**Kick-off: electric above-elbow arm, adult right side**

Our clinics see adults amputated just above the elbow who have no muscle signals steady enough to control an arm. They need a prosthesis with a powered elbow and a powered hand, each worked by a shoulder movement through the harness. We plan 300 a year.

**Fit**
- The socket takes an adult turntable ring, 71 mm outside, laminated in. Elbow and turntable may use 85 mm of upper arm above the elbow axis.
- At most 90 mm across the elbow, to pass a sleeve, and 90 mm across the palm.
- At most 480 mm from elbow axis to fingertips.
- At most 1.3 kg with batteries and switches, not counting a protective glove.
- The wrist takes standard 1/2-20 UNF terminal devices, and our hand must fit other makers' wrists.

**Elbow**
- Travel from 15° to 120° of flexion or more.
- 3.6 N m rated, 8.1 N m at stall.
- 69°/s on average while lifting 0.45 kg in the hand, and 100 such lifts and lowerings on one charge.
- Short lifts of 0.95 kg at 305 mm from the axis.
- Holds any angle without current, also under a 50 N push on the hand.

**Hand**
- 67 N of pinch, digits turning at 35°/s, objects up to 80 mm.
- Keeps its grip without current, but gives way undamaged before 200 N at the fingertips.
- Meets splashes and grit every day.

**Set by the other hand**
- The forearm turns about the upper arm, 80° to each side, and the hand turns about the forearm. Both stay where they are put.

**Supply**
- Body-worn, at most 12 V nominal and about 26 W for either drive. The wearer must be able to switch each drive off.
- Charged from a 120 V outlet with NEMA 1-15 blades.

## Design

## What the elbow has to lift and hold

The hand, about 0.46 kg at 0.33 m, and the forearm, about 0.24 kg at 0.15 m, ask 1.8 N m with the forearm level. A load of 0.45 kg in the grip, 371 mm out, adds 1.6 N m. That makes 3.5 N m against the rated 3.6, too close to trust before hand and forearm are weighed. The short lift asks 9.3 N × 0.305 m + 1.84 = 4.7 N m.

Holding is the hard case. A 50 N push at the finger pivot, 350 mm out, gives 17.5 N m. With the arm's own weight that is 19.3 N m, more than twice the stall torque, and no current may flow. The structure is sized for holding and the motor for lifting.

## A gear that wraps round its motor

A 22 × 24 mm bell-armature motor gives 4.5 mN m/A. On 8.75 V, with about 2.9 ohm in the loop, it stalls at 3 A and 13.5 mN m, so at 60 to 70% efficiency the elbow needs 860 to 1,000:1.

A spur train can do that, but at 19.3 N m a last wheel of 48 mm pitch diameter carries 804 N on one or two teeth. It has to be hardened steel, and a solid one 6 mm thick weighs 85 g before the other stages. I choose a strain wave gear instead. A flexible spline with 160 teeth runs in a housing ring with 162, and it meshes at two opposite places with many teeth in each. The spline is a cup, and the motor sits inside it on the elbow axis.

The wave alone gives 81:1, about a tenth of the torque needed. The wave generator is therefore a roller planetary: a 3.7 mm sun, two 19.95 mm rollers and a 42.3 mm steel race, for 1 + 42.3/3.7 = 12.4:1. Together that is 1,007:1. The rollers spring the race oval by 1.3 mm on the diameter, which presses them on the sun. Of this, 0.7 mm closes the race's play in its seat, and 0.6 mm becomes the wave. The preload stays in steel, so creep of the plastic does not change it.

Spline and housing are both moulded in glass-filled PBT, so sweat and warmth make them grow alike. The race's seat is bored after moulding.

## Holding without current

Shorting the motor is the simplest brake, but it only works while the motor turns. In a free-running gear, 3.5 N m puts 3.5 mN m on the motor. That takes 0.77 A, or 1.5 V across 2 ohm, and the forearm sinks at about 20°/s.

I put a coil spring in a hardened drum of 8 mm bore between motor and sun. The motor pulls a tang, which shrinks the coil and frees it. A load pushes a tang the other way and jams it, in either direction. With seven turns I estimate a hold of 16 to 40 N m, depending on friction in the grease, and the lower end falls 3.3 N m short of the push. The coil therefore has eight. At a friction of 0.08 that gives 16 × e^(0.08 × 2π) = 26 N m, and it costs 0.3 mm of the room behind the motor.

## From the spline to the forearm

The spline ends in a 15 mm square tang. A slit 7075 strap clamps it and carries the torque to a screw 36 mm out, at 19.3/0.036 = 536 N. The laser-cut outer arm and a milled yoke pass it to an 18 × 1 mm aluminium tube; the inner arm turns on an idler bush. At the yoke's mouth the push bends the tube with 50 N × 248 mm; over 215 mm³ that is 58 MPa. A moulded foam cover gives the shape; the tube is sized without its help.

Cams on the spline trip two microswitches at 10° and 135°. At 6° a heel on the inner arm meets a block on the housing, which stops a forearm that runs on or is forced past the switch. Under the 50 N push the block, at a mean radius of 22.5 mm, takes about 780 N.

## Turntable and battery in the same length

The turntable's spigot is a moulded cup with a 44 mm hollow. Seven 1/3 AA cells fit there, so the ring ends only 73 mm from the elbow axis. A squeezed O-ring gives the friction, and a pin in the lid's notch stops the turn at 90° each way. The wrist works alike: a threaded stainless insert turns against a rubber washer. In both, a 0.5 mm gap under the clamping plate lets the screws set the friction and take up wear.

## A hand that locks and lets go

Pinching with 67 N takes 67 × 0.075 = 5 N m at the fingers and almost as much at the thumb, which a link drives from them. The 12 V motor stalls at 12.8 mN m. Through 1,302:1 that is 16.7 N m, so the train must be 60% efficient. A self-locking worm stays below 50% and falls short. Four stages do it: two with helical acetal wheels, then two in steel. The last pinion puts 10 N m / 22.4 mm = 446 N on the sector, which is case-hardened. A larger coil lock on the second shaft keeps the grip.

For overload, two rollers between finger and sector lie in a 90° groove under disc springs. At the groove's edge 1,050 N at 10 mm radius gives 10.5 N m even without friction, so the 10 N m of a full pinch don't open it. At stall, a train better than 63% brings more than 10.5 N m and leans on the rollers' friction, so its efficiency must be measured before the springs are set.

Index and middle finger are driven. Ring and little finger are soft rubber on one bent wire. The gears sit between two 3 mm plates of 7075, inside a sintered nylon former that carries the silicone skin.

## Processes for 300 a year

Housings, spline and battery cup are injection moulded, because teeth, bearings, ribs and bosses come out in one piece. They need draft, and inserts for the screws. Flat parts are laser-cut and reamed in jigs, and round ones are turned. Skins are pressed in silicone. Motors, cells, switches, plugs, sintered bushes, disc springs and dowel pins are bought.

## Leads and supply

All leads to the harness leave through the socket ring, pinched on the turntable's axis where turning doesn't drag them. The hand's lead crosses the elbow in a slack loop and runs down the tube to a coaxial jack. Its plug sits in the hand's stud and mates as the hand is screwed home. The hand's 12 V packs ride on the harness, where the elbow needn't lift them.

Each rail has a pull switch, an on/off switch and a resettable fuse. The charger's plug has wider pins and fits the charging sockets only.

## Assembly and service

The lock is built on the motor, which is bonded into the spline; race and rollers follow while a clamp holds the rim oval. Board, drive and battery cup drop into the outer housing, and the inner half closes it with two screws. Ring, battery and lid go on from above, so the pack can be changed without opening the elbow. The forearm slides on, and strap and idler bush secure it. The hand is built plate to plate and screwed in last, against a spanner on the insert's flats.

## Check against the brief

- **Upper-arm length:** met, 73 mm of 85, with a 71 mm ring.
- **Across the elbow:** met, 80 mm of 90, over the screw heads.
- **Palm and reach:** met, 79 mm of 90, and about 428 mm of 480 with the hand open.
- **Mass:** not shown yet. I reckon about 1.18 kg of 1.3, with assumed masses for bought parts and without clutch and cut-out, so the finished arm must be weighed; the glove is extra.
- **Thread:** met, 1/2-20 UNF on stud and insert. Fit in other makers' wrists is not met: stud and plug reach 32.5 mm in, and the plug needs its jack there. For those wrists the hand needs a second end plate, with no plug in its stud and a slack lead beside the wrist; how long that stud may be has to be measured on them.
- **Elbow travel:** met, 10° to 135° for the 15° to 120° asked.
- **3.6 and 8.1 N m:** to be tested. At 70% efficiency and 1 mN m of drag, stall gives 8.8 N m.
- **69°/s:** to be tested. It is a mean over the lift; with the forearm level and the full 3.6 N m I expect 61°/s.
- **0.95 kg:** to be tested. It draws about 1.7 A, above the 1.35 A that the fuse carries for good, so it stays a short lift.
- **100 lifts:** to be tested. 540 A s / (2 × 1.3 A × 1.8 s) = 115, if lowering draws as much as lifting and the cells still give their full 150 mAh at 1.3 A.
- **50 N push:** to be tested. At a friction of 0.08 the lock holds 26 N m against 19.3. At 0.07 it holds only 16 and needs the gear's own losses to reach 19.3, so the friction in warm grease must be measured before the number of turns is fixed. The rollers' grip on the sun at 19 mN m, the moulded teeth, and the tang with about 60 MPa on its flats have yet to be worked out for this load. At the fingertips the same push would ask 23.2 N m; the clinics have yet to say where it acts, and lock and clutch depend on that.
- **Pinch, digit speed, release:** to be tested. I expect release at 178 N.
- **Opening and grip hold:** opening met, 90 mm for objects of 80 mm; hold to be tested.
- **Turntable and wrist:** travel met, 90° each way where 80° is needed, and all round; friction to be tested.
- **Supply:** met, 12 V and 8.75 V × 3 A = 26 W, with a switch on each rail and NEMA 1-15 blades on the charger.
- **Splashes and grit:** to be tested. The hand relies on its glove, and the elbow has no seal; it needs one round the spline's hub, in the joint of its housing and where the battery cup meets it.

Weak spots remain. The elbow has no slip clutch for a fall, so the spline takes the blow. It needs one between spline and forearm, set above 19.3 N m and below what the spline is shown to bear in a test, and catching at one angle only, so that the spline's cams stay in step with the forearm; that costs some of the 10 mm of width and 0.12 kg still free. Stall current is only 2.2 times the fuse's hold current, so its trip time must be measured. A hot winding draws less still, and in a bell armature it can burn before the can is warm. The elbow's supply therefore needs a cut-out that opens when more than the short lift's 1.7 A flows for longer than the winding is shown to bear. The wrist insert has 1.15 mm of wall under its flats; whether that bears the spanner, at twice the wrist's friction, has to be calculated. The spare wrist cup in the kit has no thread or seat for the hand yet. It needs an insert, rubber and jack like the forearm's, which take 34 mm where the cup is 30 mm high, so its height and their fixing have to be worked out.

I have yet to work the changes to stud, clutch, cut-out, spare cup and elbow seal into the model that follows, and I won't release it before all five are in.

design.py (build123d, millimetres) builds the pieces and their assembly, and ends with product, the parts list, where each made piece names the folder of its shop programs. Its other words: bodies: what moves as one, the first standing still; joins: how the copies of a body hold; joints: a tree, each at 0 in the pose drawn; stops: copies that meet at the end of a range; loops: pins that close a linkage; couples: gears, screws, belts and cables; followers: pushed along until they touch; cables: drawn only; order: each copy with the way it comes from, and how far; show: about six seconds of the product at work; stands: false if it is held, hung or bolted down; mounted: what a wall, door or bench holds; beside: lies by the product; bends: pressed aside as the other moves; carries: the load of its use; yearly: how many are made in a year; spec: the ratings, loads, sizes and flows of such a product; drives: what moves each axis; tools: tool points with their payload; tolerances: datums, sizes and fits that matter, by piece. Part 1 of 4:

FILE: design.py
"""Electric above-elbow prosthesis: friction turntable, strain-wave elbow, foam forearm, friction wrist and geared hand, with its kit."""

import functools
import math

from build123d import *


# ---- Pose. In each link x points away from the shoulder, y to the front (the palm), z outward (the thumb).
AXIS_HEIGHT = 40
ELBOW_POSE, ELBOW_MIN, ELBOW_MAX = 45, 10, 135
HAND_ROLL = 40
ELBOW_OVERRUN = 4  # from the limit switch to the extension stop
TURN_LIMIT = 90  # turntable, to each side
GRIP_SHUT, GRIP_OPEN = -4, 36  # 90 mm between the tips

# ---- Fits and stock features
RUN, PRESS, GLUE = 0.04, 0.03, 0.05  # on a diameter: running play, interference, bond line
MOULD_PLAY = 0.2
LEAD_IN = 0.3
DRAFT, NOOK_R = 0.6, 0.8  # mouldings: degrees, and the radius of inside corners
CLEAR = {2: 2.4, 2.5: 2.9, 3: 3.4, 4: 4.5}  # ISO 273 medium
COUNTERSINK = 2.24  # ISO 10642 head, in diameters
INSERT_L, INSERT_OD = 6, {3: 4, 4: 5}  # brass inserts, at the size of the drafted holes that their larger knurls melt into
DOWEL_D, PIN_L = 4, 8

# ---- Turntable, measured up the arm from the elbow axis
SEAM, RING_FOOT, RING_END = 41, 54, 73
RING_D, RING_BORE, RING_FLANGE = 71, 67, 4  # adult turntable
RIDGE_FIRST, RIDGE_PITCH, RIDGES, RIDGE_GAP, RIDGE_DEPTH = 59, 3.5, 3, 2, 0.6
RIDGE_BREAK = 0.25  # on the ridges' edges
SPIGOT_D, SPIGOT_PLAY = 49, 0.3
FRICTION_BORE, FRICTION_CORD, FRICTION_SQUEEZE = 65, 2.5, 0.6  # dry O-ring of 70 Shore A: 450 N, and 6 N m with the greased lid
TAKE_UP = 0.5  # gap under the lid and under the wrist plate: their screws set the friction and take up wear
SHOULDER_D, SHOULDER_STEP = 70.5, 1.4
CUP_D = 69
CUP_WALL, CUP_FLOOR, CUP_LIP = 2, 36.5, 2.5
LUG_T, LUG_W, LUG_END, LUG_HOLE = 4, 11, 23, 3.2
LID_D, LID_T, LID_SCREW_R, LID_BOSS_D = 65, 3, 20.7, 7
LID_SCREWS, LEAD_WAYS, LEAD_WAY_D, LEAD_WAY_R = (90, 210, 330), (30, 150), 6.5, 18.7
TURN_STOP_R, TURN_STOP_AT = 30.3, 270
LID_WINDOW, FLOOR_WINDOW_D = (7.5, 13.5, 2), 25  # they pass the leads' plugs, and a finger to the limit board
PAD_T, PAD_W, PAD_HOLE, PAD_SLIT, PAD_SQUEEZE = 1.5, 17, 4, 0.5, 0.2
CLAMP_W, CLAMP_H, CLAMP_SCREW_Y, CLAMP_FOOT_D = 8, 5, 9.5, 5.5
LEAD_SQUEEZE = 0.3  # into the pad: each twin lead holds 35 N
CELL_D, PACK_H = 14.5, 19  # seven 1/3 AA cells with their tabs
SHOULDER = RING_FOOT - FRICTION_CORD + FRICTION_SQUEEZE
LID_Z = RING_FOOT + RING_FLANGE
CUP_TOP = LID_Z - TAKE_UP

# ---- Elbow housing. Rows: x, y, z of the middle, half depth, half width, fullness, arch
BALL_R, HOUSING_HALF, BALL_FULL = 33, 28, 2.7
HOUSING_WALL = 2.4
ROOT_R, CROTCH_R = HOUSING_WALL / 2, HOUSING_WALL / 4  # at the feet of ring and bosses; between ring and ball, where more would make a lump
HOUSING_NECK = [(-SEAM - 10, 0, 0, 34.5, 34.5, 2, 0), (-SEAM + 1, 0, 0, 34.5, 34.5, 2, 0), (-34, 0, 0, 34.3, 33.2, 2.05, 0), (-27, 0, 0, 34, 30.2, 2.3, 0),
                (-18, 0, 0, 33.6, 28, 2.6, 0), (-9, 0, 0, 33.3, 27.7, BALL_FULL, 0)]
PAD_D, BEARING_Z, JOINT_LIP, LIP_ENDS = 31, 23.5, 1.5, (-85, 65)
CASE_SCREW_X, CASE_SCREW_Y, CASE_BOSS_D, CASE_BOSS_CORE, CASE_WELL_D, CASE_SEAT = -29.5, 21.5, 7.6, 20.3, 6, 4.5
IDLER_BOSS_D, IDLER_PILOT, RIB_T, THRUST_RIBS = 11, 2, 1.6, 6
STOP_R, STOP_BACK, STOP_TOP = (17, 28), (18, 32), 31  # the extension stop: 780 N and 42 MPa under 50 N on the hand
STOP_POCKET_D, STOP_POCKET, STOP_POCKET_R, STOP_POCKET_BACK = 4.5, 4.5, 23, 15
GROMMET_WAY, GROMMET_D, CORE_LEAD_D, CONTROL_LEAD_D = 75, 5, 1.2, 1.5  # the hand's lead leaves the ball inside the forearm's bowl
LEAD_LANES = {"switch": (3.8, CONTROL_LEAD_D), "battery": (-0.2, CORE_LEAD_D), "hand": (-4, CORE_LEAD_D)}  # under the lead clamp: across, core

# ---- Elbow drive: 12:1 roller planetary, then 80:1 strain wave
SPLINE_MODULE, FLEX_TEETH, RIGID_TEETH = 0.3, 160, 162
SPLINE_FLANK, SPLINE_TOOTH, SPLINE_ADDENDUM, SPLINE_DEDENDUM = 25, 0.45, 0.15, 0.35
RIM_Z, TEETH_TOP, RIM_TOP, DIAPHRAGM_Z, FLEX_WALL = -15, -9, -6, 15, 1.2
RACE_SEAT_D, CORED_SEAT_D, RIGID_D = 44.6, 44, 53.4  # the race's seat is bored after moulding, to this size at the rollers' middle
RIM_CONE = 0.6  # degrees: teeth and seat narrow toward the mouth, and lie true where the wave flares it
# The rollers spring the steel race oval, across its play in the seat and on by the wave; it alone preloads them on the sun, in traction grease.
RACE_D, TRACK_D, RACE_W, RACE_FLOAT = 43.9, 42.3, 7, 0.2
RACE_LUG_W, RACE_LUG_H, RACE_LUG_ROOT, KEYWAY_W, KEYWAY_R, KEY_RIB_T = 3, 1.5, 0.5, 3.8, (20.6, 22.4), 1
SUN_D, WAVE = 3.7, SPLINE_MODULE * (RIGID_TEETH - FLEX_TEETH) / 2  # the wave brings the pitch circles together, and leaves the teeth their backlash
ROLLER_D, ROLLER_W, ROLLER_BORE = (TRACK_D - SUN_D + RACE_SEAT_D - RACE_D) / 2 + WAVE, 2.8, 4.25
SMALL_EDGE = 0.2  # chamfer of rollers, sun and lock
ROLLER_R = (SUN_D + ROLLER_D) / 2
CARRIER_T, CARRIER_W, CARRIER_PIN_D, CARRIER_PIN_L, CARRIER_PLAY = 1.5, 9, 4, 6, 0.2
CARRIER_Z = RIM_Z + 0.1
ROLLER_Z = CARRIER_Z + (CARRIER_PIN_L - ROLLER_W) / 2
RACE_SHOULDER = CARRIER_Z + RACE_W + RACE_FLOAT
THRUST_D, THRUST_BORE, THRUST_T = 47.5, 8, 1
MOTOR_D, MOTOR_L, MOTOR_PILOT_D, MOTOR_PILOT_L, MOTOR_SCREW_R, MOTOR_TAG_Y = 22, 24, 6, 1, 7, 4
ELBOW_MOTOR_Z, ELBOW_SHAFT_D, ELBOW_SHAFT_L, ELBOW_SHAFT_FLAT = -3.5, 2, 11.8, 0.8
HUB_D, HUB_COLLAR_D, HUB_CAP, MOTOR_GRIP, MOTOR_KEY_W, MOTOR_KEY_DEPTH = 25, 26.4, 2, 2.5, 3, 1.5
SPLINE_FLOAT = 0.4
TANG, TANG_R, TANG_TOP = 15, 1.5, 38.3  # 53 MPa on the flats at 17 N m
TANG_BORE, TANG_HEAD_D, TANG_HEAD_T = 10.5, 13, 1  # a metal plug fills the tang, so that the strap clamps on something solid
MOTOR_LEAD_HOLE, MOTOR_LEAD_Z, MOTOR_LEAD_WAY = 3, 21.3, 112
ROLLER_SPIN = TRACK_D / ROLLER_D  # turns on its pin for one turn of the carrier
ROLLER_RATIO = 1 + TRACK_D / SUN_D
WAVE_RATIO = RIGID_TEETH / (RIGID_TEETH - FLEX_TEETH)  # carrier turns in the spline for one turn of the elbow

# ---- Elbow back-lock, between motor and sun; measured from the motor's face
DRUM_D, DRUM_T, DRUM_BORE, DRUM_SCREW_TOP = 21, 4.5, 8, 4.2  # the screws are sunk, for their hold in the motor
DRUM_LEDGE_D, DRUM_LEDGE = 7.5, 1.4  # ledge and sun's flange keep both tangs within the reach of driver and jaws
COIL_WIRE, COIL_PITCH, COIL_TURNS, COIL_Z, COIL_TANG_BEND, COIL_TANG_END = 0.3, 0.31, 8, 1.6, 0.45, 2.5
COIL_SQUEEZE = 0.2  # free, the coil is so much larger than the drum
COIL_PLAY = 0.4  # driver to tang, driver to jaw, jaw to tang
DRIVER_D, DRIVER_HUB_D, DRIVER_W, DRIVER_Z, DRIVER_T = 7, 3.8, 1.2, 1.2, 3.2
JAWS_D, JAWS_BORE, SUN_FLANGE_D, SUN_FLANGE_Z, SUN_END = 7.1, 4.6, 7.7, (4.3, 5.3), 10.8
SUN_CLIP_GROOVE_D, SUN_CLIP_D, SUN_CLIP_T, SUN_CLIP_GROOVE_W = 1.2, 3.2, 0.3, 0.35  # DIN 6799 1.2
SUN_BORE = ELBOW_SHAFT_D + 0.1  # the sun floats between its rollers
JAWS_FLOOR = DRIVER_Z + DRIVER_T + 0.1
COIL_TANG_Y = DRIVER_W / 2 + COIL_PLAY + COIL_WIRE / 2
JAW_SLOTS = {0: 2 * (COIL_TANG_Y + COIL_PLAY) + COIL_WIRE, 180: DRIVER_W + 2 * COIL_PLAY}  # way: width
ELBOW_COIL = (DRUM_BORE, COIL_WIRE, COIL_TANG_Y, COIL_TANG_BEND, COIL_TANG_END, COIL_PITCH, COIL_TURNS, COIL_Z)

# ---- Limit board and its switches
BOARD_X, BOARD_W, BOARD_LOW, BOARD_TOP, BOARD_T, BOARD_SLOT = -27.1, 31, -3, 23, 1.6, 1.5
SWITCH_L, SWITCH_W, SWITCH_H, SWITCH_PITCH, SWITCH_PIN_D, SWITCH_HOLE = 12.8, 5.8, 6.5, 5.08, 0.9, 1.1
SWITCH_Y, SWITCH_Z, PLUNGER_OFFSET, PLUNGER_D, PLUNGER_OUT = 7, 18.5, 4, 2, 2.2
PLUNGER_TRIP, PLUNGER_TRAVEL = 0.8, 2
CAM_D, CAM_R, CAM_TOP = 8, 16.1, 20  # a cam can press its plunger 1.5
BOARD_PLUGS, BOARD_REST = {"J1": 3.5, "J2": -6}, 7.5  # across the board: pull switch, motor; the rib that it stands on
TRIPPED_AT = (-BOARD_X - SWITCH_H - PLUNGER_OUT + PLUNGER_TRIP + PLUNGER_D / 2, SWITCH_Y - PLUNGER_OFFSET)  # the middle of a plunger's dome

# ---- Saddle, strap and forearm
SADDLE_IN, SADDLE_T, SADDLE_W, SADDLE_EAR_R, SADDLE_BASE = 28.3, 2, 22, 13.5, 76
WAIST_Y, WAIST_START, WAIST_END, WAIST_RAMP = 7.5, 20, 50, 12  # where an arm clears the flexed elbow
HEEL_WAY, HEEL_SPAN, HEEL_CORNER, HEEL_NOTCH = 220, 22, 6, 3.5  # the inner arm's heel, which meets the extension stop
STOP_WAY = HEEL_WAY + ELBOW_MIN - ELBOW_OVERRUN
YOKE_T, YOKE_DOWEL_Y, YOKE_DOWEL_DEPTH, YOKE_THREAD = 12, 7, 7.5, 10
DOWEL_FLOAT = 0.2  # each way, of an arm's second dowel in its slot
NOSE_L, NOSE_H, TUBE_PIN_L, TUBE_PIN_HOLE = 14, 26, 6, 4.2  # the yoke's socket for the tube
YOKE_X, NOSE_X = SADDLE_BASE + YOKE_T / 2, SADDLE_BASE + YOKE_T + NOSE_L / 2
EAR_R, EAR_TOP = 15, 33.5
STRAP_T, STRAP_L, STRAP_W, STRAP_HUB_D, STRAP_TAIL, STRAP_SCREW_X = 5, 43, 13, 27, 19, 36
STRAP_SLIT, STRAP_CLAMP_X, PIVOT_WASHER = 1, -15.5, (18, 4.3, 1)
SPACER_D, SPACER_BORE, CLINCH_HOLE, CLINCH_D, CLINCH_T = 9, 4.2, 5.4, 7.9, 2
IDLER_D, IDLER_BORE, IDLER_NECK_D, IDLER_CAP_D, IDLER_CAP_T = 8, 4.2, 11, 20, 2.4
TUBE_D, TUBE_WALL, TUBE_END = 18, 1, 235
FOREARM_L = 260
FOREARM_ROWS = [(-30, 0, 0, 33, 33.8, 4, 0), (25, 0, 0, 33.6, 33.8, 3, 0), (90, 0, 0, 34.4, 33.5, 2.15, 0), (135, 0, 0, 33.2, 32.2, 2, 0),
                (180, 0, 0, 30.2, 29.5, 2, 0), (220, 0, 0, 26.8, 26.4, 2, 0), (FOREARM_L + 2, 0, 0, 22.3, 22.3, 2, 0)]
SCOOP_END, SCOOP_SIDE, BACK_EDGE, BOWL_R, SWING_GAP, WRIST_BLEND = 86, 14, 26, 11, 0.7, 2

# ---- Friction wrist
WRIST_D, WRIST_NECK_D, WRIST_START, WRIST_HEAD, WRIST_PLATE_T = 37, 21, 215, 244, 2
INSERT_D, INSERT_FLANGE_D, INSERT_FLANGE_T, INSERT_START, INSERT_NOSE, WRIST_POCKET_D = 17, 24.6, 3.5, 242, 265, 25
INSERT_FLATS = 15  # 5 long: a thin spanner, 4 thick, holds the insert while the hand is tightened to twice the wrist's friction
WASHER_D, WASHER_T, WASHER_SQUEEZE = 23.8, 3, 0.5  # 2 N m
WRIST_SCREW_R, WRIST_SCREWS, WRIST_THREAD = 15, 3, 8
JACK_SEAT, JACK_D, JACK_PITCH, JACK_THREAD, JACK_L = 239, 8, 1, 8, 13  # 5.5 x 2.1 DC panel socket
JACK_FLANGE_D, JACK_FLANGE_T, JACK_BACK_D = 10, 2, 6.5
WRIST_FACE = FOREARM_L - WRIST_PLATE_T
WRIST_SEAT = WRIST_FACE - WASHER_T + WASHER_SQUEEZE - INSERT_FLANGE_T

# ---- End plate and stud
STUD_D, STUD_PITCH = 12.7, 1.27  # 1/2-20 UNF terminal-device stud
STUD_TURNS_OUT = 14
STUD_L = INSERT_NOSE - INSERT_START
STUD_BORE, STUD_SEAT_D, STUD_HEAD_D, STUD_HEAD_T = 6.5, 13, 16, 1.5
STUD_RELIEF_D, STUD_RELIEF = 11, 2.5
PLATE_D, PLATE_HUB_D, PLATE_HUB = 48.6, 19, 1.5
PLATE_T, PLATE_SLOT = 5, 1
CUFF_GROOVE, CUFF_GROOVE_D = (1.5, 3.5), 46.2  # takes the bead in the shell's cuff
PLATE_DISH_D, PLATE_DISH_BORE, PLATE_DISH = 42, 22, 1
FOOT_SCREW_Y = 15
BARREL_D, BARREL_BORE, BARREL_L = 5.5, 2.1, 9.5  # the DC plug on the stud's tip
GRIP_SEAT_D, GRIP_L = 8, 14
STUD_TURNS_IN = math.ceil((STUD_L + BARREL_L) / STUD_PITCH) - STUD_TURNS_OUT
HAND_X = INSERT_NOSE + STUD_TURNS_OUT * STUD_PITCH + PLATE_HUB

# ---- Hand frame and gears
FRAME_LOW, FRAME_TOP, FOOT_LOW, FOOT_END, FOOT_W, FOOT_NOTCH = -1.5, 1.5, -4.5, 16, 38, 20
COVER_LOW, COVER_TOP, FOOT_THREAD, POST_THREAD = 20, 23, 7, 8
FRAME_OUTLINE = [(40, -25, 10), (72, -30, 10), (90, -39, 7), (93, -22, 7), (82, -5, 6), (62, 3, 10), (56, 33, 5.5), (34, 19, 10)]  # x, y, corner radius
FRAME_WINDOWS = [((55, 7), 8), ((52, -20), 8), ((41, 15), 7)]
COVER_OUTLINE = [(32, -23, 4.5), (68, -32, 10), (88, -38, 6.5), (93, -24, 6.5), (80.5, -21.5, 4), (80.5, -10, 6), (60, 4, 10), (57, 33, 5.5), (11, 9, 4.5), (27, -4, 10)]
PIVOT_REACH, PIVOT_SLANT = 88, 19
# module, pinion teeth, wheel teeth, helix, profile shift; 1,302:1 in all
STAGES = [(0.3, 10, 72, 15, 0.4), (0.4, 11, 62, 15, 0.35), (0.5, 11, 63, 0, 0.35), (0.8, 10, 56, 0, 0.4)]
STAGE_WAYS = (75, 315, 340, 320)  # from each pinion to its wheel
BACKLASH = 0.04
PINION_Z = [(1.8, 6.2), (6.2, 11.5), (1.6, 6.8), (11.3, 19.9)]
WHEEL_Z = [(2.2, 6.2), (6.9, 11), (1.8, 6.3), (11.5, 17.5)]
HAND_SHAFT_D, HAND_SHAFT_L = 1.5, 7.5
MOTOR_HOLES, MOTOR_WAY = (0, 120, 240), 159  # two of the motor's holes lie clear of the wheels, where a driver reaches them
JOURNAL_D, SEAT_D = (2, 3, 4), (3, 4, 5.5)  # first, second and third shaft
BUSH_WALL, END_PLAY = 1, 0.1
WHEEL_HOLE_D, WHEEL_HOLE_R, WHEEL_HOLES = 6.5, 9, 6
DOG_D, DOG_R, DOG_HEAD_D, DOG_RIM, RELEASE_DOG_L, DRIVE_DOG_L = 3, 5, 4, 0.2, 11.7, 8
RELEASE_PLAY, DRIVE_PLAY, TANG_PLAY = 0.4, 0.6, 0.5  # long dog to tang, short dog to cam, cam to tang
LOCK_BORE, LOCK_D, LOCK_LOW, LOCK_FLOOR, LOCK_SPIGOT_D = 16, 18.5, 11.5, 19.2, 8  # the floor clears the long dog by 0.6, and by 0.4 with all end play taken up
LOCK_LEDGE_D, LOCK_LEDGE = 14.2, 18.6  # keeps the coil's upper tang within the dog's reach
LOCK_CAM_D, LOCK_CAM_Z, LOCK_SLOT_R, LOCK_SLOT_CORNER = 13.5, (11.1, 18.8), 3.3, 1.5
LOCK_WIRE, LOCK_PITCH, LOCK_COILS, LOCK_SPRING_Z, LOCK_TANG_BEND, LOCK_TANG_END = 1, 1.02, 6, 11.8, 1.5, 4.4
LOCK_SQUEEZE = 0.4  # free, the coil is so much larger than the drum and has 57 degrees less wrap; fitted, it holds three times the breakaway
LOOSE_SEAT_D, LOCK_PRESS = 4.5, 0.02  # the second wheel runs on a step, which is also the cam's shoulder
LOCK_TANG_Y = DOG_D / 2 + RELEASE_PLAY + LOCK_WIRE / 2
LOCK_SLOTS = {0: 2 * (LOCK_TANG_Y + TANG_PLAY) + LOCK_WIRE, 180: DOG_D + 2 * DRIVE_PLAY}  # way: width
HAND_COIL = (LOCK_BORE, LOCK_WIRE, LOCK_TANG_Y, LOCK_TANG_BEND, LOCK_TANG_END, LOCK_PITCH, LOCK_COILS, LOCK_SPRING_Z)
SECTOR_TEETH, SECTOR_HUB_D = (-2, 7), 21  # teeth to each side of the mesh; rollers that have left their groove run under the hub
SECTOR_PIN_D, SECTOR_PIN_L, SECTOR_PIN_R, SECTOR_PIN_Z, SECTOR_SLOT_W = 5, 10, 15.5, 12, 5.5
SECTOR_PIN_SPRUNG = SECTOR_PIN_D + 0.1  # the coiled pin is sold at 5.15 to 5.35, and springs into its drilled hole
SECTOR_PIN_WAY = sum(SECTOR_TEETH) * 180 / STAGES[3][2]
SECTOR_STOPS, FINGER_STOP = (GRIP_SHUT - 3, GRIP_OPEN), GRIP_OPEN + 1  # the sector stops with a tooth to spare; opening fully resets a breakaway
BREAKAWAY_SWING, SWING_PLAY = FINGER_STOP - SECTOR_STOPS[0], 0.3  # the sector's notch clears the finger pin so far either way
DETENT_D, DETENT_L, DETENT_R, DETENT_WAY, DETENT_LIFT = 3, 6, 10, 182, 0.7  # two greased rollers in a 90 degree groove
DETENT_LOBE_R, DETENT_LOBE_D, DETENT_ROOT_D = 12, 7.5, 1
DETENT_END = DETENT_R + DETENT_L / 2 + 0.5  # the groove stops short of the teeth
DETENT_GROOVE = DETENT_LIFT + DETENT_D / 2 * (math.sqrt(2) - 1)
DETENT_ROOT = DETENT_GROOVE + 0.1  # rounded for the quench
PIVOT_D, PIVOT_COLLAR_D, PIVOT_COLLAR_T, SLEEVE_D, SLEEVE_END = 6, 11, 1.2, 8, -2
# DIN 2093 A 12.5, each 1.0 high when free, in nested pairs: 820 N, and 1,050 N at the top of the groove's flank, for a breakaway at 178 N
DISC_D, DISC_BORE, DISC_T, DISC_H, DISC_PAIRS = 12.5, 6.2, 0.7, 0.87, 6
NUT_TAKE_UP = 1  # spare thread inside the first pair of discs
NUT_FLATS, NUT_T, PLATE_WASHER = 10, 3, (7, 3.2, 0.5)
PILLARS, PILLAR_D, PILLAR_PILOT_D, PILLAR_FOOT_D = ((36, -19), (19.5, 7)), 6.5, 5, 4
THUMB_PIVOT, POST_D, POST_COLLAR_D, THUMB_HUB_D, THUMB_SEAT_D, THUMB_HUB_LOW = (51, 24), 6, 8, 10.5, 9, 6.6
DIGIT_T, MIDDLE_Z, THUMB_Z, INDEX_Z = 5, 9, 17, 28.5
FINGER_CRANK, FINGER_CRANK_WAY, THUMB_CRANK, THUMB_CRANK_WAY = 13, 75, 13, 222
CRANK_PIN_D, CRANK_BODY_D, LINK_PIN_D, LINK_Z, LINK_T, LINK_W, LINK_EYE_D = 6, 8, 7, 23.5, 2, 6.5, 10
CLIP_GROOVE_D, CLIP_D, CLIP_T = 5, 11, 0.7  # DIN 6799 5
CLIP_Z = LINK_Z + LINK_T + END_PLAY
FINGER_BONE = [(0, 0, 13), (19, 8, 8.5), (37, 19, 8.5), (46, 40, 7), (42, 62, 5)]  # from the pivot: x, y, width
THUMB_BONE = [(0, 0, 13), (22, 14.5, 9), (39, 24, 9), (56, 27, 6)]
BONE_HOLE, BONE_FILLET = 0.5, 1.5  # lightening holes, in widths
CORE_D, CORE_BEND, CORE_SCREW, CORE_DROP = 2.5, 3, (74, -13.5), 82  # one wire for both soft fingers, looped round a screw under the frame
CORE_WASHER, CORE_NUT = (9, 3.2, 0.8), (3, 5.5, 2.4)

# ---- Hand skin. Rows as for the housing
SKIN, PAD_START = 1.2, 108  # the soft fingers are filled from there on
SEAM_GAP, KNUCKLE_R, THENAR_R, SLOT_PLAY = 0.4, 21, 26, 0.6  # creases at which the moulded covers pass over the shell
PALM_ROWS = [(-14, 0, 0, 25.3, 25.3, 2, 0), (6, 0, 0, 25.3, 25.3, 2, 0), (16, -0.5, -0.5, 26.5, 28.5, 2.2, 0), (30, -2.8, -0.5, 27.8, 33, 2.55, 2), (48, -8.5, 0, 26, 37, 2.7, 6),
             (66, -15, 0.5, 24, 39, 3, 11), (83, -22, 1.5, 21, 39, 3.2, 17), (95, -26, 1.5, 17, 38.5, 3.2, 19), (101, -26.5, 1.5, 15, 37.5, 3.2, 20)]
THUMB_ROWS = [(14, 2, 1, 17, 19, 2, 0), (31, 12.5, 5.5, 21, 22, 2.1, 0), (47, 24.5, 10.5, 23, 22, 2.2, 0), (62, 36.5, 15, 18.5, 17, 2.2, 0), (76, 45.5, 16.5, 13, 12.5, 2.1, 0),
              (91, 49.5, 17, 11.3, 11.3, 2.1, 0), (106, 51, 17, 9.3, 10, 2.1, 0)]
FINGER_ROWS = [(9, 1.5, 0, 13.5, 9.5, 2.5, 0), (20, 5, 0, 12, 9.4, 2.4, 0), (31, 11.5, 0, 10, 9, 2.2, 0), (39, 20, 0, 10, 9.1, 2.1, 0), (44, 31, 0, 8.7, 8.6, 2.1, 0),
               (46, 42, 0, 8.3, 8.4, 2.1, 0), (44.5, 53, 0, 7.6, 8.1, 2.1, 0), (41.5, 63, 0, 6.8, 7.6, 2.1, 0)]
RING_ROWS = [(86, -19, -9.5, 11, 8.4, 2.2, 0), (103, -17, -9.7, 11.3, 9.1, 2.2, 0), (118, -12.5, -10, 9.8, 8.9, 2.1, 0), (130, -5.5, -10.5, 9.5, 8.9, 2, 0), (141, 6, -10.5, 8.3, 8.3, 2, 0), (149, 22, -10, 6.9, 7.4, 2, 0)]
LITTLE_ROWS = [(76, -10, -25.5, 11, 8.6, 2.2, 0), (94, -10, -28, 10.5, 8.9, 2.2, 0), (106, -6.5, -28.7, 8.8, 8.3, 2.1, 0), (114, -1.5, -28.7, 8.4, 8, 2, 0), (121, 7, -28, 7.4, 7.4, 2, 0), (126, 17, -27, 6.4, 6.8, 2, 0)]
PALM_TIP, THUMB_TIP, FINGER_TIP, THENAR_BLEND = 7, 11, 8, 13
KNUCKLE_END, THUMB_CREASE, THENAR_END, FINGER_SLOT, THUMB_SLOT = 60, 93, 130, (-31, 41), (16, 84)  # angles about the pivots

# ---- Palm former: two stiff halves under the skin
FORMER_WALL, FORMER_START, FORMER_SPLIT, FORMER_PLAY = 1.2, PLATE_T + 0.3, MIDDLE_Z, 0.2
FORMER_SCREWS = {-1: [(46, 6), (63, -22)], 1: [(34, -7), (56, -21)]}  # inner half to the frame, outer half to the bearing plate
FORMER_WELL_D, FORMER_FLOOR = 5.4, 3.2
FORMER_RIBS = {-1: (20, 80, FRAME_LOW), 1: (42, 57, COVER_LOW + 0.5)}  # from x, to x, z: each fits round the edge of its plate
FINGER_GATE, THUMB_GATE = 5, 50  # angles between which, and a slot's end, the outer half passes over the digits
PILLAR_ACCESS_D, NUT_ACCESS_D, SLOT_SPARE = 13, 15, 5
INDEX_WINDOW, PIN_WINDOW, PIN_WINDOW_D = -135, (38, 16.5), 9  # where the index finger's hub and the thumb's pin pass close under the skin

# ---- Spare glove, from its wrist. It has the form of hand and forearm, and is worn with up to 4% of stretch round palm and cuff
GLOVE_SKIN = 1.2
GLOVE_SLEEVE, GLOVE_TRIM = 88, 15  # the cuff is cut on a slant
GLOVE_ROWS = [(-GLOVE_SLEEVE - 20, 0, 0, 32.5, 29, 2, 0), (-GLOVE_SLEEVE / 2, 0, 0, 28.5, 27.8, 2, 0), (4, 0, 0, 27.5, 26.5, 2, 0), *PALM_ROWS[3:]]
GLOVE_THUMB = [*THUMB_ROWS[:3], (61, 37.5, 13, 18.5, 17, 2.2, 0), (71, 50, 12.5, 15, 11.8, 2.1, 0), (79, 63, 11, 13.8, 10.3, 2.1, 0), (86, 76, 9, 12, 9, 2.1, 0)]
GLOVE_FINGERS = [((88, -22, 27.5), 75, 48, -9, 9), ((88, -23, 8.5), 78, 44, -12, 9), ((88, -20, -10), 71, 46, -11, 8.7), ((80, -11, -27), 54, 26, -9, 8)]  # root, length, curl, splay, half width
GLOVE_TAPER = [(0, 1.25, 0.9), (0.3, 1.3, 0.95), (0.65, 1.15, 0.92), (1, 0.98, 0.8)]  # along a finger: depth and width
GLOVE_ROLL, GLOVE_RISE, GLOVE_HEIGHT = 32, 4.2, 28.9

# ---- The rest of the kit
CUP_TOP_D, CUP_FOOT_D, CUP_H, CUP_MOUTH_D, WRIST_CUP_WALL, CUP_RIM = 48, 52, 30, 36, 2.5, 8
BAR_W, BAR_T, BAR_SCREW_R, BAR_WAY = 5.5, 1.5, 20.7, -39
CUP_LEAD_HOLE, CUP_LEAD_WAY = 4, 136
FLAT_CELL_D, FLAT_CELLS, FLAT_PACK_L, PACK_LEAD_Z, LOOP_WIRE, LOOP_OUT = 8, 4, 44, 5.5, 1.5, 6
PACK_CAP, PACK_BOOT, RIVET_D = 8, (5, 6.4, 3.6), 2.4  # the seam of a pack's end cap, the boot of its leads; the hollow rivets of packs and switches
PULL_SWITCH_SIZES = [(19, 7, 6), (32, 10, 8)]  # the elbow's, the hand's
PLUG_L, PLUG_W, PLUG_T, PLUG_PIN_D, PLUG_PIN_L = 17, 12, 6, 1.5, 5
PLUG_PINS = [(PLUG_W / 5, PLUG_PIN_D), (-PLUG_W / 5, PLUG_PIN_D + 0.5)]  # across, diameter: unlike pins key the plug
MOTOR_PINS = [(PLUG_W / 8, PLUG_PIN_D), (-PLUG_W / 8, PLUG_PIN_D + 0.5)]  # closer, so that the hand's plug fits no battery
CHARGE_PINS = [(PLUG_W * 0.3, PLUG_PIN_D), (-PLUG_W * 0.3, PLUG_PIN_D + 0.5)]  # wider, so that the charger fits the charging sockets only
CHARGER, CHARGER_TILT, CHARGER_BUMP, VENTS, CHARGER_SEAM = (43, 112, 27), 20, 14, 7, 8
DIAL_R, DIAL_TICKS = 6.5, 12  # round the charger's knob
FABRIC_T = 1.5
LONG_FABRIC = [(0, 0), (54, -47), (129, 6), (134, 30), (117, 48), (41, 44)]
SHORT_FABRIC = [(0, 0), (72, -42), (92, 20), (54, 73), (39, 58), (16, 82), (14, 28)]

BASE = (Align.CENTER, Align.CENTER, Align.MIN)
HANG = (Align.CENTER, Align.CENTER, Align.MAX)


# ================================================================ Geometry that the pieces share

def polar(r, angle, start=(0, 0)):
    return start[0] + r * math.cos(math.radians(angle)), start[1] + r * math.sin(math.radians(angle))


def lean(height, angle=DRAFT):
    return abs(height) * math.tan(math.radians(angle))


def pitch_radius(stage, wheel):
    module, pinion_teeth, wheel_teeth, helix, _ = STAGES[stage]
    return module * (wheel_teeth if wheel else pinion_teeth) / math.cos(math.radians(helix)) / 2


def tip_radius(stage, wheel):
    module, *_, shift = STAGES[stage]
    return pitch_radius(stage, wheel) + module * (1 - shift if wheel else 1 + shift)


FINGER_PIVOT = polar(PIVOT_REACH, -PIVOT_SLANT)
SHAFT_AT = [FINGER_PIVOT]  # motor, three shafts, finger pivot
for stage in (3, 2, 1, 0):
    SHAFT_AT.insert(0, polar(-pitch_radius(stage, False) - pitch_radius(stage, True), STAGE_WAYS[stage], SHAFT_AT[0]))
FINGER_PIN = polar(FINGER_CRANK, FINGER_CRANK_WAY, FINGER_PIVOT)
THUMB_PIN = polar(THUMB_CRANK, THUMB_CRANK_WAY, THUMB_PIVOT)
LINK_L = math.dist(FINGER_PIN, THUMB_PIN)
CLAMP_SCREWS = [(0, side * CLAMP_SCREW_Y) for side in (1, -1)]
YOKE_DOWELS = [(YOKE_X, side * YOKE_DOWEL_Y) for side in (1, -1)]
MOTOR_SCREWS = [polar(MOTOR_SCREW_R, MOTOR_WAY + hole, SHAFT_AT[0]) for hole in MOTOR_HOLES[:2]]
DRUM_SCREWS = [polar(MOTOR_SCREW_R, hole) for hole in MOTOR_HOLES]
DETENTS = [Rot(0, 0, DETENT_WAY + turn) * Pos(DETENT_R, 0, DIGIT_T / 2 + DETENT_LIFT - DETENT_D / 2) * Rot(0, 90, 0) for turn in (0, 180)]
FRAME_T, COVER_T = FRAME_TOP - FRAME_LOW, COVER_TOP - COVER_LOW
STACK_LOW = SLEEVE_END - DISC_PAIRS * (DISC_H + DISC_T)


def crank_way(centre, crank, target, rod):
    """Where a crank points, clockwise of its line to a target, when its end is one rod from that target."""
    span, line = math.dist(centre, target), math.atan2(target[1] - centre[1], target[0] - centre[0])
    return math.degrees(line - math.acos((span ** 2 + crank ** 2 - rod ** 2) / (2 * span * crank))) % 360


def section(*points):
    """Half a turned section, from (radius, z) corners; a third number rounds a corner."""
    face = Face(Wire.make_polygon([(r, z, 0) for r, z, *_ in points]))
    for r, z, rounding in (point for point in points if len(point) > 2):
        face = face.fillet_2d(rounding, [face.vertices().sort_by_distance((r, z, 0))[0]])
    return Plane.XZ * face


def steps(*lengths, edge=LEAD_IN):
    """(radius, z) corners of a stepped outline, from (diameter, from, to); both ends are chamfered."""
    corners = [corner for d, a, b in lengths for corner in ((d / 2, a), (d / 2, b))]
    (r0, z0), (r1, z1), way = corners[0], corners[-1], abs(edge)
    return [(r0 - edge, z0), (r0, z0 + way), *corners[1:-1], (r1, z1 - way), (r1 - edge, z1)] if edge else corners


def shaft(*lengths, edge=LEAD_IN):
    """The section of a solid stepped shaft."""
    return section((0, lengths[0][1]), *steps(*lengths, edge=edge), (0, lengths[-1][2]))


def sleeve(outside, inside, edge=LEAD_IN, mouth=0):
    """The section of a stepped bush."""
    return section(*steps(*outside, edge=edge), *steps(*inside, edge=-mouth)[::-1])


def fan(r0, r1, start, end):
    """Part of a ring (or, from r0 = 0, of a disc) between two angles."""
    arc = lambda r: Edge.make_three_point_arc(*(polar(r, a) for a in (start, (start + end) / 2, end)))
    sides = [Edge.make_line(polar(r0, a), polar(r1, a)) for a in (start, end)]
    return Face(Wire([arc(r1), *sides, *([arc(r0)] if r0 else [])]))


def belt(*circles):
    """Circles (x, y, diameter), each joined to the next by their common tangents."""
    faces = [Pos(x, y) * Face(Wire.make_circle(d / 2)) for x, y, d in circles]
    for (x0, y0, d0), (x1, y1, d1) in zip(circles, circles[1:]):
        way = math.degrees(math.atan2(y1 - y0, x1 - x0))
        spread = math.degrees(math.acos((d0 - d1) / 2 / math.hypot(x1 - x0, y1 - y0)))
        faces.append(Face(Wire.make_polygon([polar(d0 / 2, way - spread, (x0, y0)), polar(d1 / 2, way - spread, (x1, y1)),
                                             polar(d1 / 2, way + spread, (x1, y1)), polar(d0 / 2, way + spread, (x0, y0))])))
    return faces[0].fuse(*faces[1:]).clean()


def stop_notch(r, pin_at, pin_d, outer):
    """The notch in which a stop pin on radius r lets a disc turn TURN_LIMIT to each side."""
    ends = [(*polar(r, pin_at + side * TURN_LIMIT), pin_d + MOULD_PLAY) for side in (-1, 1)]
    slots = [belt(end, (*polar(outer + 2, pin_at + side * TURN_LIMIT), end[2])) for end, side in zip(ends, (-1, 1))]
    return fan(r - ends[0][2] / 2, outer + 2, pin_at - TURN_LIMIT, pin_at + TURN_LIMIT).fuse(*slots).clean()


def gear(stage, wheel):
    """A stage's pinion or wheel: 20 degree involute teeth, one of them on +x where z is 0. Pinions are right-handed."""
    module, pinion_teeth, wheel_teeth, helix, shift = STAGES[stage]
    teeth, shift, (low, high) = (wheel_teeth, -shift, WHEEL_Z[stage]) if wheel else (pinion_teeth, shift, PINION_Z[stage])
    pitch, tip = pitch_radius(stage, wheel), tip_radius(stage, wheel)
    root, pressure = tip - 2.25 * module, math.atan(math.tan(math.radians(20)) / math.cos(math.radians(helix)))
    base, involute = pitch * math.cos(pressure), lambda a: math.tan(a) - a
    half = (math.pi / 2 + 2 * shift * math.tan(math.radians(20))) / teeth - BACKLASH / 2 / pitch
    flank = [(r, math.degrees(half + involute(pressure) - involute(math.acos(min(base / r, 1))))) for r in (root, (root + tip) / 2, tip)]
    twist = (-1 if wheel else 1) * math.degrees(math.tan(math.radians(helix)) / pitch)
    edges, step = [], 360 / teeth
    for k in range(teeth):
        rise, fall = ([polar(r, k * step + low * twist + side * a) for r, a in flank] for side in (-1, 1))
        edges += [Edge.make_three_point_arc(*rise), Edge.make_line(rise[2], fall[2]), Edge.make_three_point_arc(*fall[::-1]),
                  Edge.make_line(fall[0], polar(root, (k + 1) * step + low * twist - flank[0][1]))]
    face = Pos(0, 0, low) * Face(Wire(edges))
    if helix:
        return Solid.extrude_linear_with_rotation(face, (0, 0, low), (0, 0, high - low), (high - low) * twist)
    return Solid.extrude(face, (0, 0, high - low))


def spline_teeth(teeth, way, z):
    """The outline at height z of the flexible spline's teeth (way 1, outward) or of the rigid spline's (way -1, inward); their drafts match."""
    cone = (z - (RIM_Z + TEETH_TOP) / 2) * lean(1, RIM_CONE) if way > 0 else 0
    pitch, draft, corners = SPLINE_MODULE * teeth / 2 + cone, -way * lean(z - RIM_Z), []
    for k in range(teeth):
        for side, height in ((-1, -SPLINE_DEDENDUM), (-1, SPLINE_ADDENDUM), (1, SPLINE_ADDENDUM), (1, -SPLINE_DEDENDUM)):
            half = SPLINE_TOOTH / 2 - (height - draft) * math.tan(math.radians(SPLINE_FLANK)) - draft / math.cos(math.radians(SPLINE_FLANK))
            corners.append(polar(pitch + way * (height - draft), (k + (way < 0) / 2) * 360 / teeth + side * math.degrees(half / pitch)))
    return Face(Wire.make_polygon(corners))


def eased(rows, count):
    """Rows at even steps, on curves that pass through the given ones and never overshoot them."""
    gaps = [math.hypot(math.dist(a[:3], b[:3]), max(abs(b[3] - a[3]), abs(b[4] - a[4]))) for a, b in zip(rows, rows[1:])]
    rates = [[(v - u) / h for u, v in zip(a, b)] for a, b, h in zip(rows, rows[1:], gaps)]
    slopes = [rates[0], *([2 * p * q / (p + q) if p * q > 0 else 0 for p, q in zip(a, b)] for a, b in zip(rates, rates[1:])), rates[-1]]
    out = []
    for i in range(count):
        s, k = i * sum(gaps) / (count - 1), 0
        while k < len(gaps) - 1 and s > gaps[k]:
            s, k = s - gaps[k], k + 1
        t, h = s / gaps[k], gaps[k]
        out.append([(1 + 2 * t) * (1 - t) ** 2 * a + t * (1 - t) ** 2 * h * p + t * t * (3 - 2 * t) * b + t * t * (t - 1) * h * q
                    for a, b, p, q in zip(rows[k], rows[k + 1], slopes[k], slopes[k + 1])])
    return out


def flowing(rows, wall=0, tip=0, bent=False, count=18):
    """A smooth body through rows, less a wall; tip rounds its far end, and with bent the sections stand square to its path."""
    heading = lambda r, k: Vector(r[min(k + 1, len(r) - 1)][0] - r[max(k - 1, 0)][0], (r[min(k + 1, len(r) - 1)][1] - r[max(k - 1, 0)][1]) * bent).normalized()
    rows = [(x, y, z, a - wall, b - wall, n, arch) for x, y, z, a, b, n, arch in rows]
    if tip:
        (x, y, z, a, b, n, arch), way = rows[-1], heading(rows, len(rows) - 1) * (tip - wall)
        for out, size in (polar(1, 90 - angle) for angle in (25, 45, 62, 78)):
            rows.append((x + way.X * out, y + way.Y * out, z, a * size, b - a * (1 - size) if b > 2 * a else b * size, n, arch))
    rows, wires = eased(rows, count), []
    for k, (x, y, z, a, b, n, arch) in enumerate(rows):
        way, points = heading(rows, k), []
        for c, s in (polar(1, 15 * i + 217.5) for i in range(24)):
            full = (abs(c) ** n + abs(s) ** n) ** (-1 / n)
            across = a * c * full + arch * (s * full - 0.45) ** 2 / 2
            points.append(Vector(x - way.Y * across, y + way.X * across, z + b * s * full))
        wires.append(Wire([Edge.make_spline(points, periodic=True, parameters=list(range(25)))]))
    return Solid.make_loft(wires)

# ================================================================ Turntable (z runs up the arm, x outward)

def make_socket_ring():
    with BuildPart() as ring:
        revolve(sleeve([(RING_D, RING_FOOT, RING_END)], [(SPIGOT_D, RING_FOOT, LID_Z), (RING_BORE, LID_Z, RING_END)], mouth=LEAD_IN), Axis.Z)
        with BuildSketch(Plane.XZ):  # ridges that key the socket's laminate
            with Locations(*[(RING_D / 2, RIDGE_FIRST + k * RIDGE_PITCH) for k in range(RIDGES)]):
                Rectangle(2 * RIDGE_DEPTH, RIDGE_GAP, align=(Align.CENTER, Align.MIN))
        revolve(axis=Axis.Z, mode=Mode.SUBTRACT)
        chamfer(ring.edges(Select.NEW).filter_by(GeomType.CIRCLE).group_by(SortBy.RADIUS)[-1], RIDGE_BREAK)
        with Locations((*polar(TURN_STOP_R, TURN_STOP_AT), LID_Z)):
            Hole((DOWEL_D - PRESS) / 2, RING_FLANGE)
    return ring.part


def flat_ring(outside, bore, thickness):
    with BuildPart() as ring:
        with BuildSketch():
            Circle(outside / 2)
            Circle(bore / 2, mode=Mode.SUBTRACT)
        extrude(amount=thickness)
    return ring.part


def make_friction_ring():
    with BuildPart() as ring:
        Torus((FRICTION_BORE + FRICTION_CORD) / 2, FRICTION_CORD / 2)
    return ring.part


def battery_cup_moulding():
    land, seat = SHOULDER + SHOULDER_STEP, (FRICTION_BORE + MOULD_PLAY) / 2
    well, skirt, under = (SPIGOT_D - SPIGOT_PLAY) / 2, CUP_D / 2, land - CUP_WALL
    lip, floor, foot = skirt - HOUSING_WALL - 2 * MOULD_PLAY - 0.1, CUP_FLOOR + CUP_WALL, SEAM - CUP_LIP
    with BuildPart() as cup:
        revolve(section((0, CUP_FLOOR), (well - lean(under - CUP_FLOOR), CUP_FLOOR), (well, under, NOOK_R), (lip - 1.2 - lean(under - foot, 1), under, NOOK_R), (lip - 1.2, foot),
                        (lip - 0.1, foot), (lip, SEAM), (skirt, SEAM), (SHOULDER_D / 2, SHOULDER), (seat, SHOULDER), (seat - lean(SHOULDER_STEP, 3), land),
                        (well, land), (well - lean(CUP_TOP - land), CUP_TOP - LEAD_IN), (well - LEAD_IN, CUP_TOP), (0, CUP_TOP)), Axis.Z)
        with BuildSketch(Plane.XY.offset(LUG_END)):  # lugs that the housing's screws pass through
            with GridLocations(0, 2 * CASE_SCREW_Y, 1, 2):
                Rectangle(LUG_T - 2 * lean(-CASE_SCREW_X - LUG_END), LUG_W)
        extrude(amount=under - LUG_END + 1, taper=-DRAFT)
        revolve(section((0, floor), (well - CUP_WALL - lean(CUP_TOP - floor), floor, NOOK_R), (well - CUP_WALL, CUP_TOP), (0, CUP_TOP)), Axis.Z, mode=Mode.SUBTRACT)
        with BuildSketch(Plane.XY.offset(floor)):  # lid bosses, in the hollows between the cells
            with Locations(*[polar(LID_SCREW_R, a) for a in LID_SCREWS]):
                Circle(LID_BOSS_D / 2)
        extrude(amount=CUP_TOP - floor, taper=DRAFT)
        with Locations(*[(*polar(LID_SCREW_R, a), CUP_TOP) for a in LID_SCREWS]):
            Cone(INSERT_OD[3] / 2 - lean(PACK_H), INSERT_OD[3] / 2, PACK_H, align=HANG, mode=Mode.SUBTRACT)
        with BuildSketch(Plane.XY.offset(floor)):  # a plug goes through the window, and its lead slides into a slot
            Circle(FLOOR_WINDOW_D / 2)
            for a in LEAD_WAYS:
                add(belt((0, 0, LEAD_WAY_D), (*polar(LEAD_WAY_R, a), LEAD_WAY_D)))
        extrude(amount=-CUP_WALL, mode=Mode.SUBTRACT)
    return cup.part


def make_battery_cup():
    with BuildPart() as cup:
        add(battery_cup_moulding())
        with Locations(*[Location((0, side * CASE_SCREW_Y, -CASE_SCREW_X), (0, 90, 0)) for side in (1, -1)]):
            Cylinder(LUG_HOLE / 2, 2 * LUG_T, mode=Mode.SUBTRACT)
    return cup.part


def make_clamp_lid():
    """Bears on the socket ring only, so its three screws set the squeeze of the friction ring; it shuts the battery in."""
    with BuildPart() as lid:
        with BuildSketch():
            Circle(LID_D / 2)
            add(stop_notch(TURN_STOP_R, TURN_STOP_AT, DOWEL_D, LID_D / 2), mode=Mode.SUBTRACT)
            with Locations(*[polar(LID_SCREW_R, a) for a in LID_SCREWS]):
                Circle(CLEAR[3] / 2, mode=Mode.SUBTRACT)
            with Locations(*[Location(polar(LEAD_WAY_R, a), a) for a in LEAD_WAYS]):
                RectangleRounded(*LID_WINDOW, mode=Mode.SUBTRACT)
            with Locations(*CLAMP_SCREWS):
                Circle(2.5 / 2, mode=Mode.SUBTRACT)
        extrude(amount=LID_T)
    return lid.part


def make_lead_pad():
    """The lead clamp's soft jaw. Its wings cover the lid's windows as grommets, and are slit to go on the finished leads."""
    with BuildPart() as pad:
        with BuildSketch():
            add(belt((*polar(LEAD_WAY_R, LEAD_WAYS[0]), PAD_W), (0, 0, PAD_W), (*polar(LEAD_WAY_R, LEAD_WAYS[1]), PAD_W)))
            SlotCenterToCenter(2 * CLAMP_SCREW_Y, CLAMP_W + 2, 90)
            with Locations(*CLAMP_SCREWS):
                Circle((CLAMP_FOOT_D + PAD_SLIT) / 2, mode=Mode.SUBTRACT)
            with Locations(*[Location(polar(LEAD_WAY_R, a), a) for a in LEAD_WAYS]):
                Circle(PAD_HOLE / 2, mode=Mode.SUBTRACT)
                Rectangle(PAD_W, PAD_SLIT, align=(Align.MIN, Align.CENTER), mode=Mode.SUBTRACT)
        extrude(amount=PAD_T)
    return pad.part


def make_lead_clamp():
    """Grips the three leads on the turntable's axis, where turning doesn't drag them; its feet stand on the lid and set the squeeze."""
    jaw = PAD_T - PAD_SQUEEZE
    with BuildPart() as clamp:
        with BuildSketch(Plane.XY.offset(jaw)):
            SlotCenterToCenter(2 * CLAMP_SCREW_Y, CLAMP_W, 90)
        extrude(amount=CLAMP_H - jaw)
        fillet(clamp.edges().group_by(Axis.Z)[-1], NOOK_R)
        for across, d in LEAD_LANES.values():
            with Locations((0, across, jaw)):
                Box(CLAMP_W, 2 * d + MOULD_PLAY, d - LEAD_SQUEEZE, align=BASE, mode=Mode.SUBTRACT)
        with Locations(*CLAMP_SCREWS):
            Cylinder(CLAMP_FOOT_D / 2, jaw, align=BASE)
            Cylinder(CLEAR[2.5] / 2, CLAMP_H, align=BASE, mode=Mode.SUBTRACT)
    return clamp.part


def make_elbow_battery():
    with BuildPart() as pack:
        Cylinder(CELL_D, PACK_H, align=BASE)  # the middle cell, the tabs and their insulation
        with Locations((0, 0, PACK_H / 2)), PolarLocations(CELL_D, 6):
            Cylinder(CELL_D / 2 + 0.1, PACK_H - NOOK_R)
    return pack.part


# ================================================================ Elbow (z is the elbow's axis)

@functools.cache
def housing_body(wall=0):
    """The neck, and a ball that is round in plan and flattened towards the pivots."""
    depth, width = BALL_R - wall, HOUSING_HALF - 0.4 - wall
    neck = [(x - wall / 2 * (x < -SEAM), y, z, a - wall, b - wall, n, arch) for x, y, z, a, b, n, arch in HOUSING_NECK]
    ball = [(depth * s, 0, 0, depth * c, width * (1 - s ** BALL_FULL) ** (1 / BALL_FULL), 2 + (BALL_FULL - 2) * c, 0) for c, s in (polar(1, a) for a in range(0, 85, 7))]
    nose = Face(Wire.make_polygon([(ball[-1][0] - 0.05 - lean(z, 1), -CUP_D, z) for z in (-CUP_D, 0, CUP_D)] + [(-CUP_D, -CUP_D, CUP_D), (-CUP_D, -CUP_D, -CUP_D)]))
    return flowing(neck + ball, count=29) & Solid.extrude(nose, (0, 2 * CUP_D, 0))


def housing_side(side, mouth=SEAM, draft=DRAFT):
    """The room of one half: its side of the joint, as far as the drafted mouth."""
    corners = [(-mouth, 0), (2 * BALL_R, 0), (2 * BALL_R, side * CUP_D), (-mouth + lean(CUP_D, draft), side * CUP_D)]
    return Solid.extrude(Plane.XZ.offset(CUP_D) * Face(Wire.make_polygon(corners)), (0, 2 * CUP_D, 0))


def joint_lip(play):
    """The inner half of the wall, round the ball, where the halves overlap."""
    middle = BALL_R - HOUSING_WALL / 2
    return Solid.extrude(Pos(0, 0, -0.5) * fan(middle - 1.15 - 10 * play, middle - 0.1 + play, LIP_ENDS[0] - 10 * play, LIP_ENDS[1] + 10 * play), (0, 0, JOINT_LIP + 0.5 + play))


def grommet_hole():
    return Solid.make_cylinder(GROMMET_D / 2, 4 * HOUSING_WALL, Plane((*polar(BALL_R - 2 * HOUSING_WALL, GROMMET_WAY), 0), x_dir=(0, 0, 1), z_dir=(*polar(1, GROMMET_WAY), 0)))


def cam_ways():
    """Where the cams stand on the spline: the one trips its switch at full flexion, the other at full extension."""
    aside = crank_way((0, 0), CAM_R, (-TRIPPED_AT[0], TRIPPED_AT[1]), (CAM_D + PLUNGER_D) / 2)
    return aside - ELBOW_MAX, -aside - ELBOW_MIN


def stop_block():
    """The block on the inner half that stops the saddle's heel."""
    with BuildPart() as block:
        with BuildSketch(Plane.XY.offset(-STOP_TOP)) as plan:
            Polygon(*[polar(r, STOP_WAY - back) for r, back in zip(STOP_R, STOP_BACK)], *[polar(r, STOP_WAY) for r in STOP_R[::-1]], align=None)
            offset(amount=-lean(STOP_TOP - SADDLE_IN), kind=Kind.INTERSECTION)
            fillet(plan.vertices(), NOOK_R)
        extrude(amount=STOP_TOP / 2, taper=-DRAFT)
    return block.part


def outside_holes():
    """The inner half's screw wells, the pocket that cores the stop, and the seats of the idler bush and its insert."""
    wells = [Solid.make_cone(CASE_WELL_D / 2, CASE_WELL_D / 2 + lean(BALL_R, 1), BALL_R, Plane((CASE_SCREW_X, side * CASE_SCREW_Y, -CASE_SEAT), z_dir=(0, 0, -1))) for side in (1, -1)]
    floor = Plane((*polar(STOP_POCKET_R, STOP_WAY - STOP_POCKET_BACK), STOP_POCKET - STOP_TOP), z_dir=(0, 0, -1))
    mouth, seat, depth, pilot = -HOUSING_HALF - 0.5, IDLER_PILOT - HOUSING_HALF, INSERT_L + 2.5, (IDLER_D + MOULD_PLAY) / 2
    idler = section((0, mouth), (pilot, mouth), (pilot, seat), (INSERT_OD[4] / 2, seat), (INSERT_OD[4] / 2 - lean(depth), seat + depth), (0, seat + depth))
    return [*wells, Solid.make_cone(STOP_POCKET_D / 2, STOP_POCKET_D / 2 + lean(BALL_R, 1), BALL_R, floor), Solid.revolve(idler, 360, Axis.Z)]


def make_outer_housing():
    screws = [(CASE_SCREW_X, side * CASE_SCREW_Y, LUG_T / 2) for side in (1, -1)]
    with BuildPart() as fittings:
        with Locations(*screws):
            Cone(CASE_BOSS_D / 2, CASE_BOSS_D / 2 + lean(BALL_R), BALL_R, align=BASE)
        with BuildSketch(Plane.XY.offset(LUG_T / 2)):  # slotted ribs for the limit board
            with Locations(*[(BOARD_X - BOARD_T / 2, side * (BOARD_W / 2 + 0.6)) for side in (1, -1)]):
                Rectangle(BOARD_T + 2 * RIB_T, 2 * BOARD_SLOT + 1.2)
        extrude(amount=BALL_R, taper=-DRAFT)
        with BuildSketch(Plane.XY.offset(BOARD_TOP)):
            with Locations((BOARD_X - BOARD_T / 2, 0)):
                Rectangle(BOARD_T + MOULD_PLAY, BOARD_W + MOULD_PLAY)
        extrude(amount=-BOARD_TOP, taper=-DRAFT, mode=Mode.SUBTRACT)
        add(housing_body(HOUSING_WALL / 2), mode=Mode.INTERSECT)
    with BuildPart() as half:
        add(housing_body())
        add(housing_body(HOUSING_WALL), mode=Mode.SUBTRACT)
        add(housing_side(1), mode=Mode.INTERSECT)
        add(fittings.part)
        revolve(section((0, BEARING_Z), (PAD_D / 2, BEARING_Z), (PAD_D / 2 + 0.1, HOUSING_HALF - 2.5), (PAD_D / 2, HOUSING_HALF), (0, HOUSING_HALF)), Axis.Z)
        revolve(section((0, BEARING_Z), (HUB_D / 2 + LEAD_IN, BEARING_Z), (HUB_D / 2, BEARING_Z + LEAD_IN), (HUB_D / 2 - lean(BALL_R - BEARING_Z), BALL_R), (0, BALL_R)),
                Axis.Z, mode=Mode.SUBTRACT)  # the spline's bearing
        with Locations(*screws):
            Cone(INSERT_OD[3] / 2, INSERT_OD[3] / 2 - lean(CASE_BOSS_CORE), CASE_BOSS_CORE, align=BASE, mode=Mode.SUBTRACT)
        add(joint_lip(0.1), mode=Mode.SUBTRACT)
        add(grommet_hole(), mode=Mode.SUBTRACT)
    return half.part


def make_inner_housing():
    screws = [(CASE_SCREW_X, side * CASE_SCREW_Y) for side in (1, -1)]
    seat, bore = RIM_Z - THRUST_T, THRUST_D / 2 + 0.25
    with BuildPart() as fittings:  # the rigid spline's ring, the idler's boss and the screws' bosses
        revolve(section((RIGID_D / 2, TEETH_TOP), (RIGID_D / 2 + lean(BALL_R + TEETH_TOP, 1), -BALL_R), (bore - lean(BALL_R + RIM_Z, 1), -BALL_R), (bore, RIM_Z), (bore, TEETH_TOP)), Axis.Z)
        with Locations((0, 0, seat)):
            Cone(IDLER_BOSS_D / 2 + lean(BALL_R / 2), IDLER_BOSS_D / 2, BALL_R / 2, align=HANG)
        with Locations(*[(x, y, -LUG_T / 2) for x, y in screws]):
            Cone(CASE_WELL_D / 2 + RIB_T + lean(BALL_R, 1), CASE_WELL_D / 2 + RIB_T, BALL_R, align=HANG)
        add(housing_body(HOUSING_WALL / 2), mode=Mode.INTERSECT)
    with BuildPart() as ribs:
        with BuildSketch(Plane.XY.offset(seat)):  # they carry the thrust washer
            with PolarLocations(bore / 2 + 2.3, THRUST_RIBS, 30):
                Rectangle(bore - 2.6, RIB_T)
        extrude(amount=-BALL_R / 2, taper=-DRAFT)
        with BuildSketch(Plane.XY.offset(BOARD_LOW)):  # rest for the limit board
            with Locations((BOARD_X - BOARD_T / 2 + 0.7, BOARD_REST)):
                Rectangle(3 * RIB_T, RIB_T)
        extrude(amount=-BALL_R, taper=-DRAFT)
        add(housing_body(HOUSING_WALL / 2), mode=Mode.INTERSECT)
    with BuildPart() as half:
        add(housing_body())
        add(stop_block())
        add(housing_body(HOUSING_WALL), mode=Mode.SUBTRACT)
        add(housing_side(-1), mode=Mode.INTERSECT)
        add(fittings.part)
        feet = half.edges(Select.NEW)
        crotch = feet.filter_by(lambda edge: abs(math.hypot((edge @ 0).X, (edge @ 0).Y) - RIGID_D / 2) < ROOT_R)
        fillet(crotch, CROTCH_R)
        fillet(feet - crotch, ROOT_R)
        add(ribs.part)
        revolve(section((0, -HOUSING_HALF), (PAD_D / 3, -HOUSING_HALF), (PAD_D / 3, -HOUSING_HALF + 1.5), (0, -HOUSING_HALF + 1.5)), Axis.Z)
        add(joint_lip(0))
        add(outside_holes(), mode=Mode.SUBTRACT)
        with Locations(*screws):
            Cylinder(CLEAR[3] / 2, CASE_SEAT, align=HANG, mode=Mode.SUBTRACT)
        add(grommet_hole(), mode=Mode.SUBTRACT)
        loft([Pos(0, 0, z) * spline_teeth(RIGID_TEETH, -1, z) for z in (RIM_Z, TEETH_TOP)], ruled=True, mode=Mode.SUBTRACT)
    return half.part
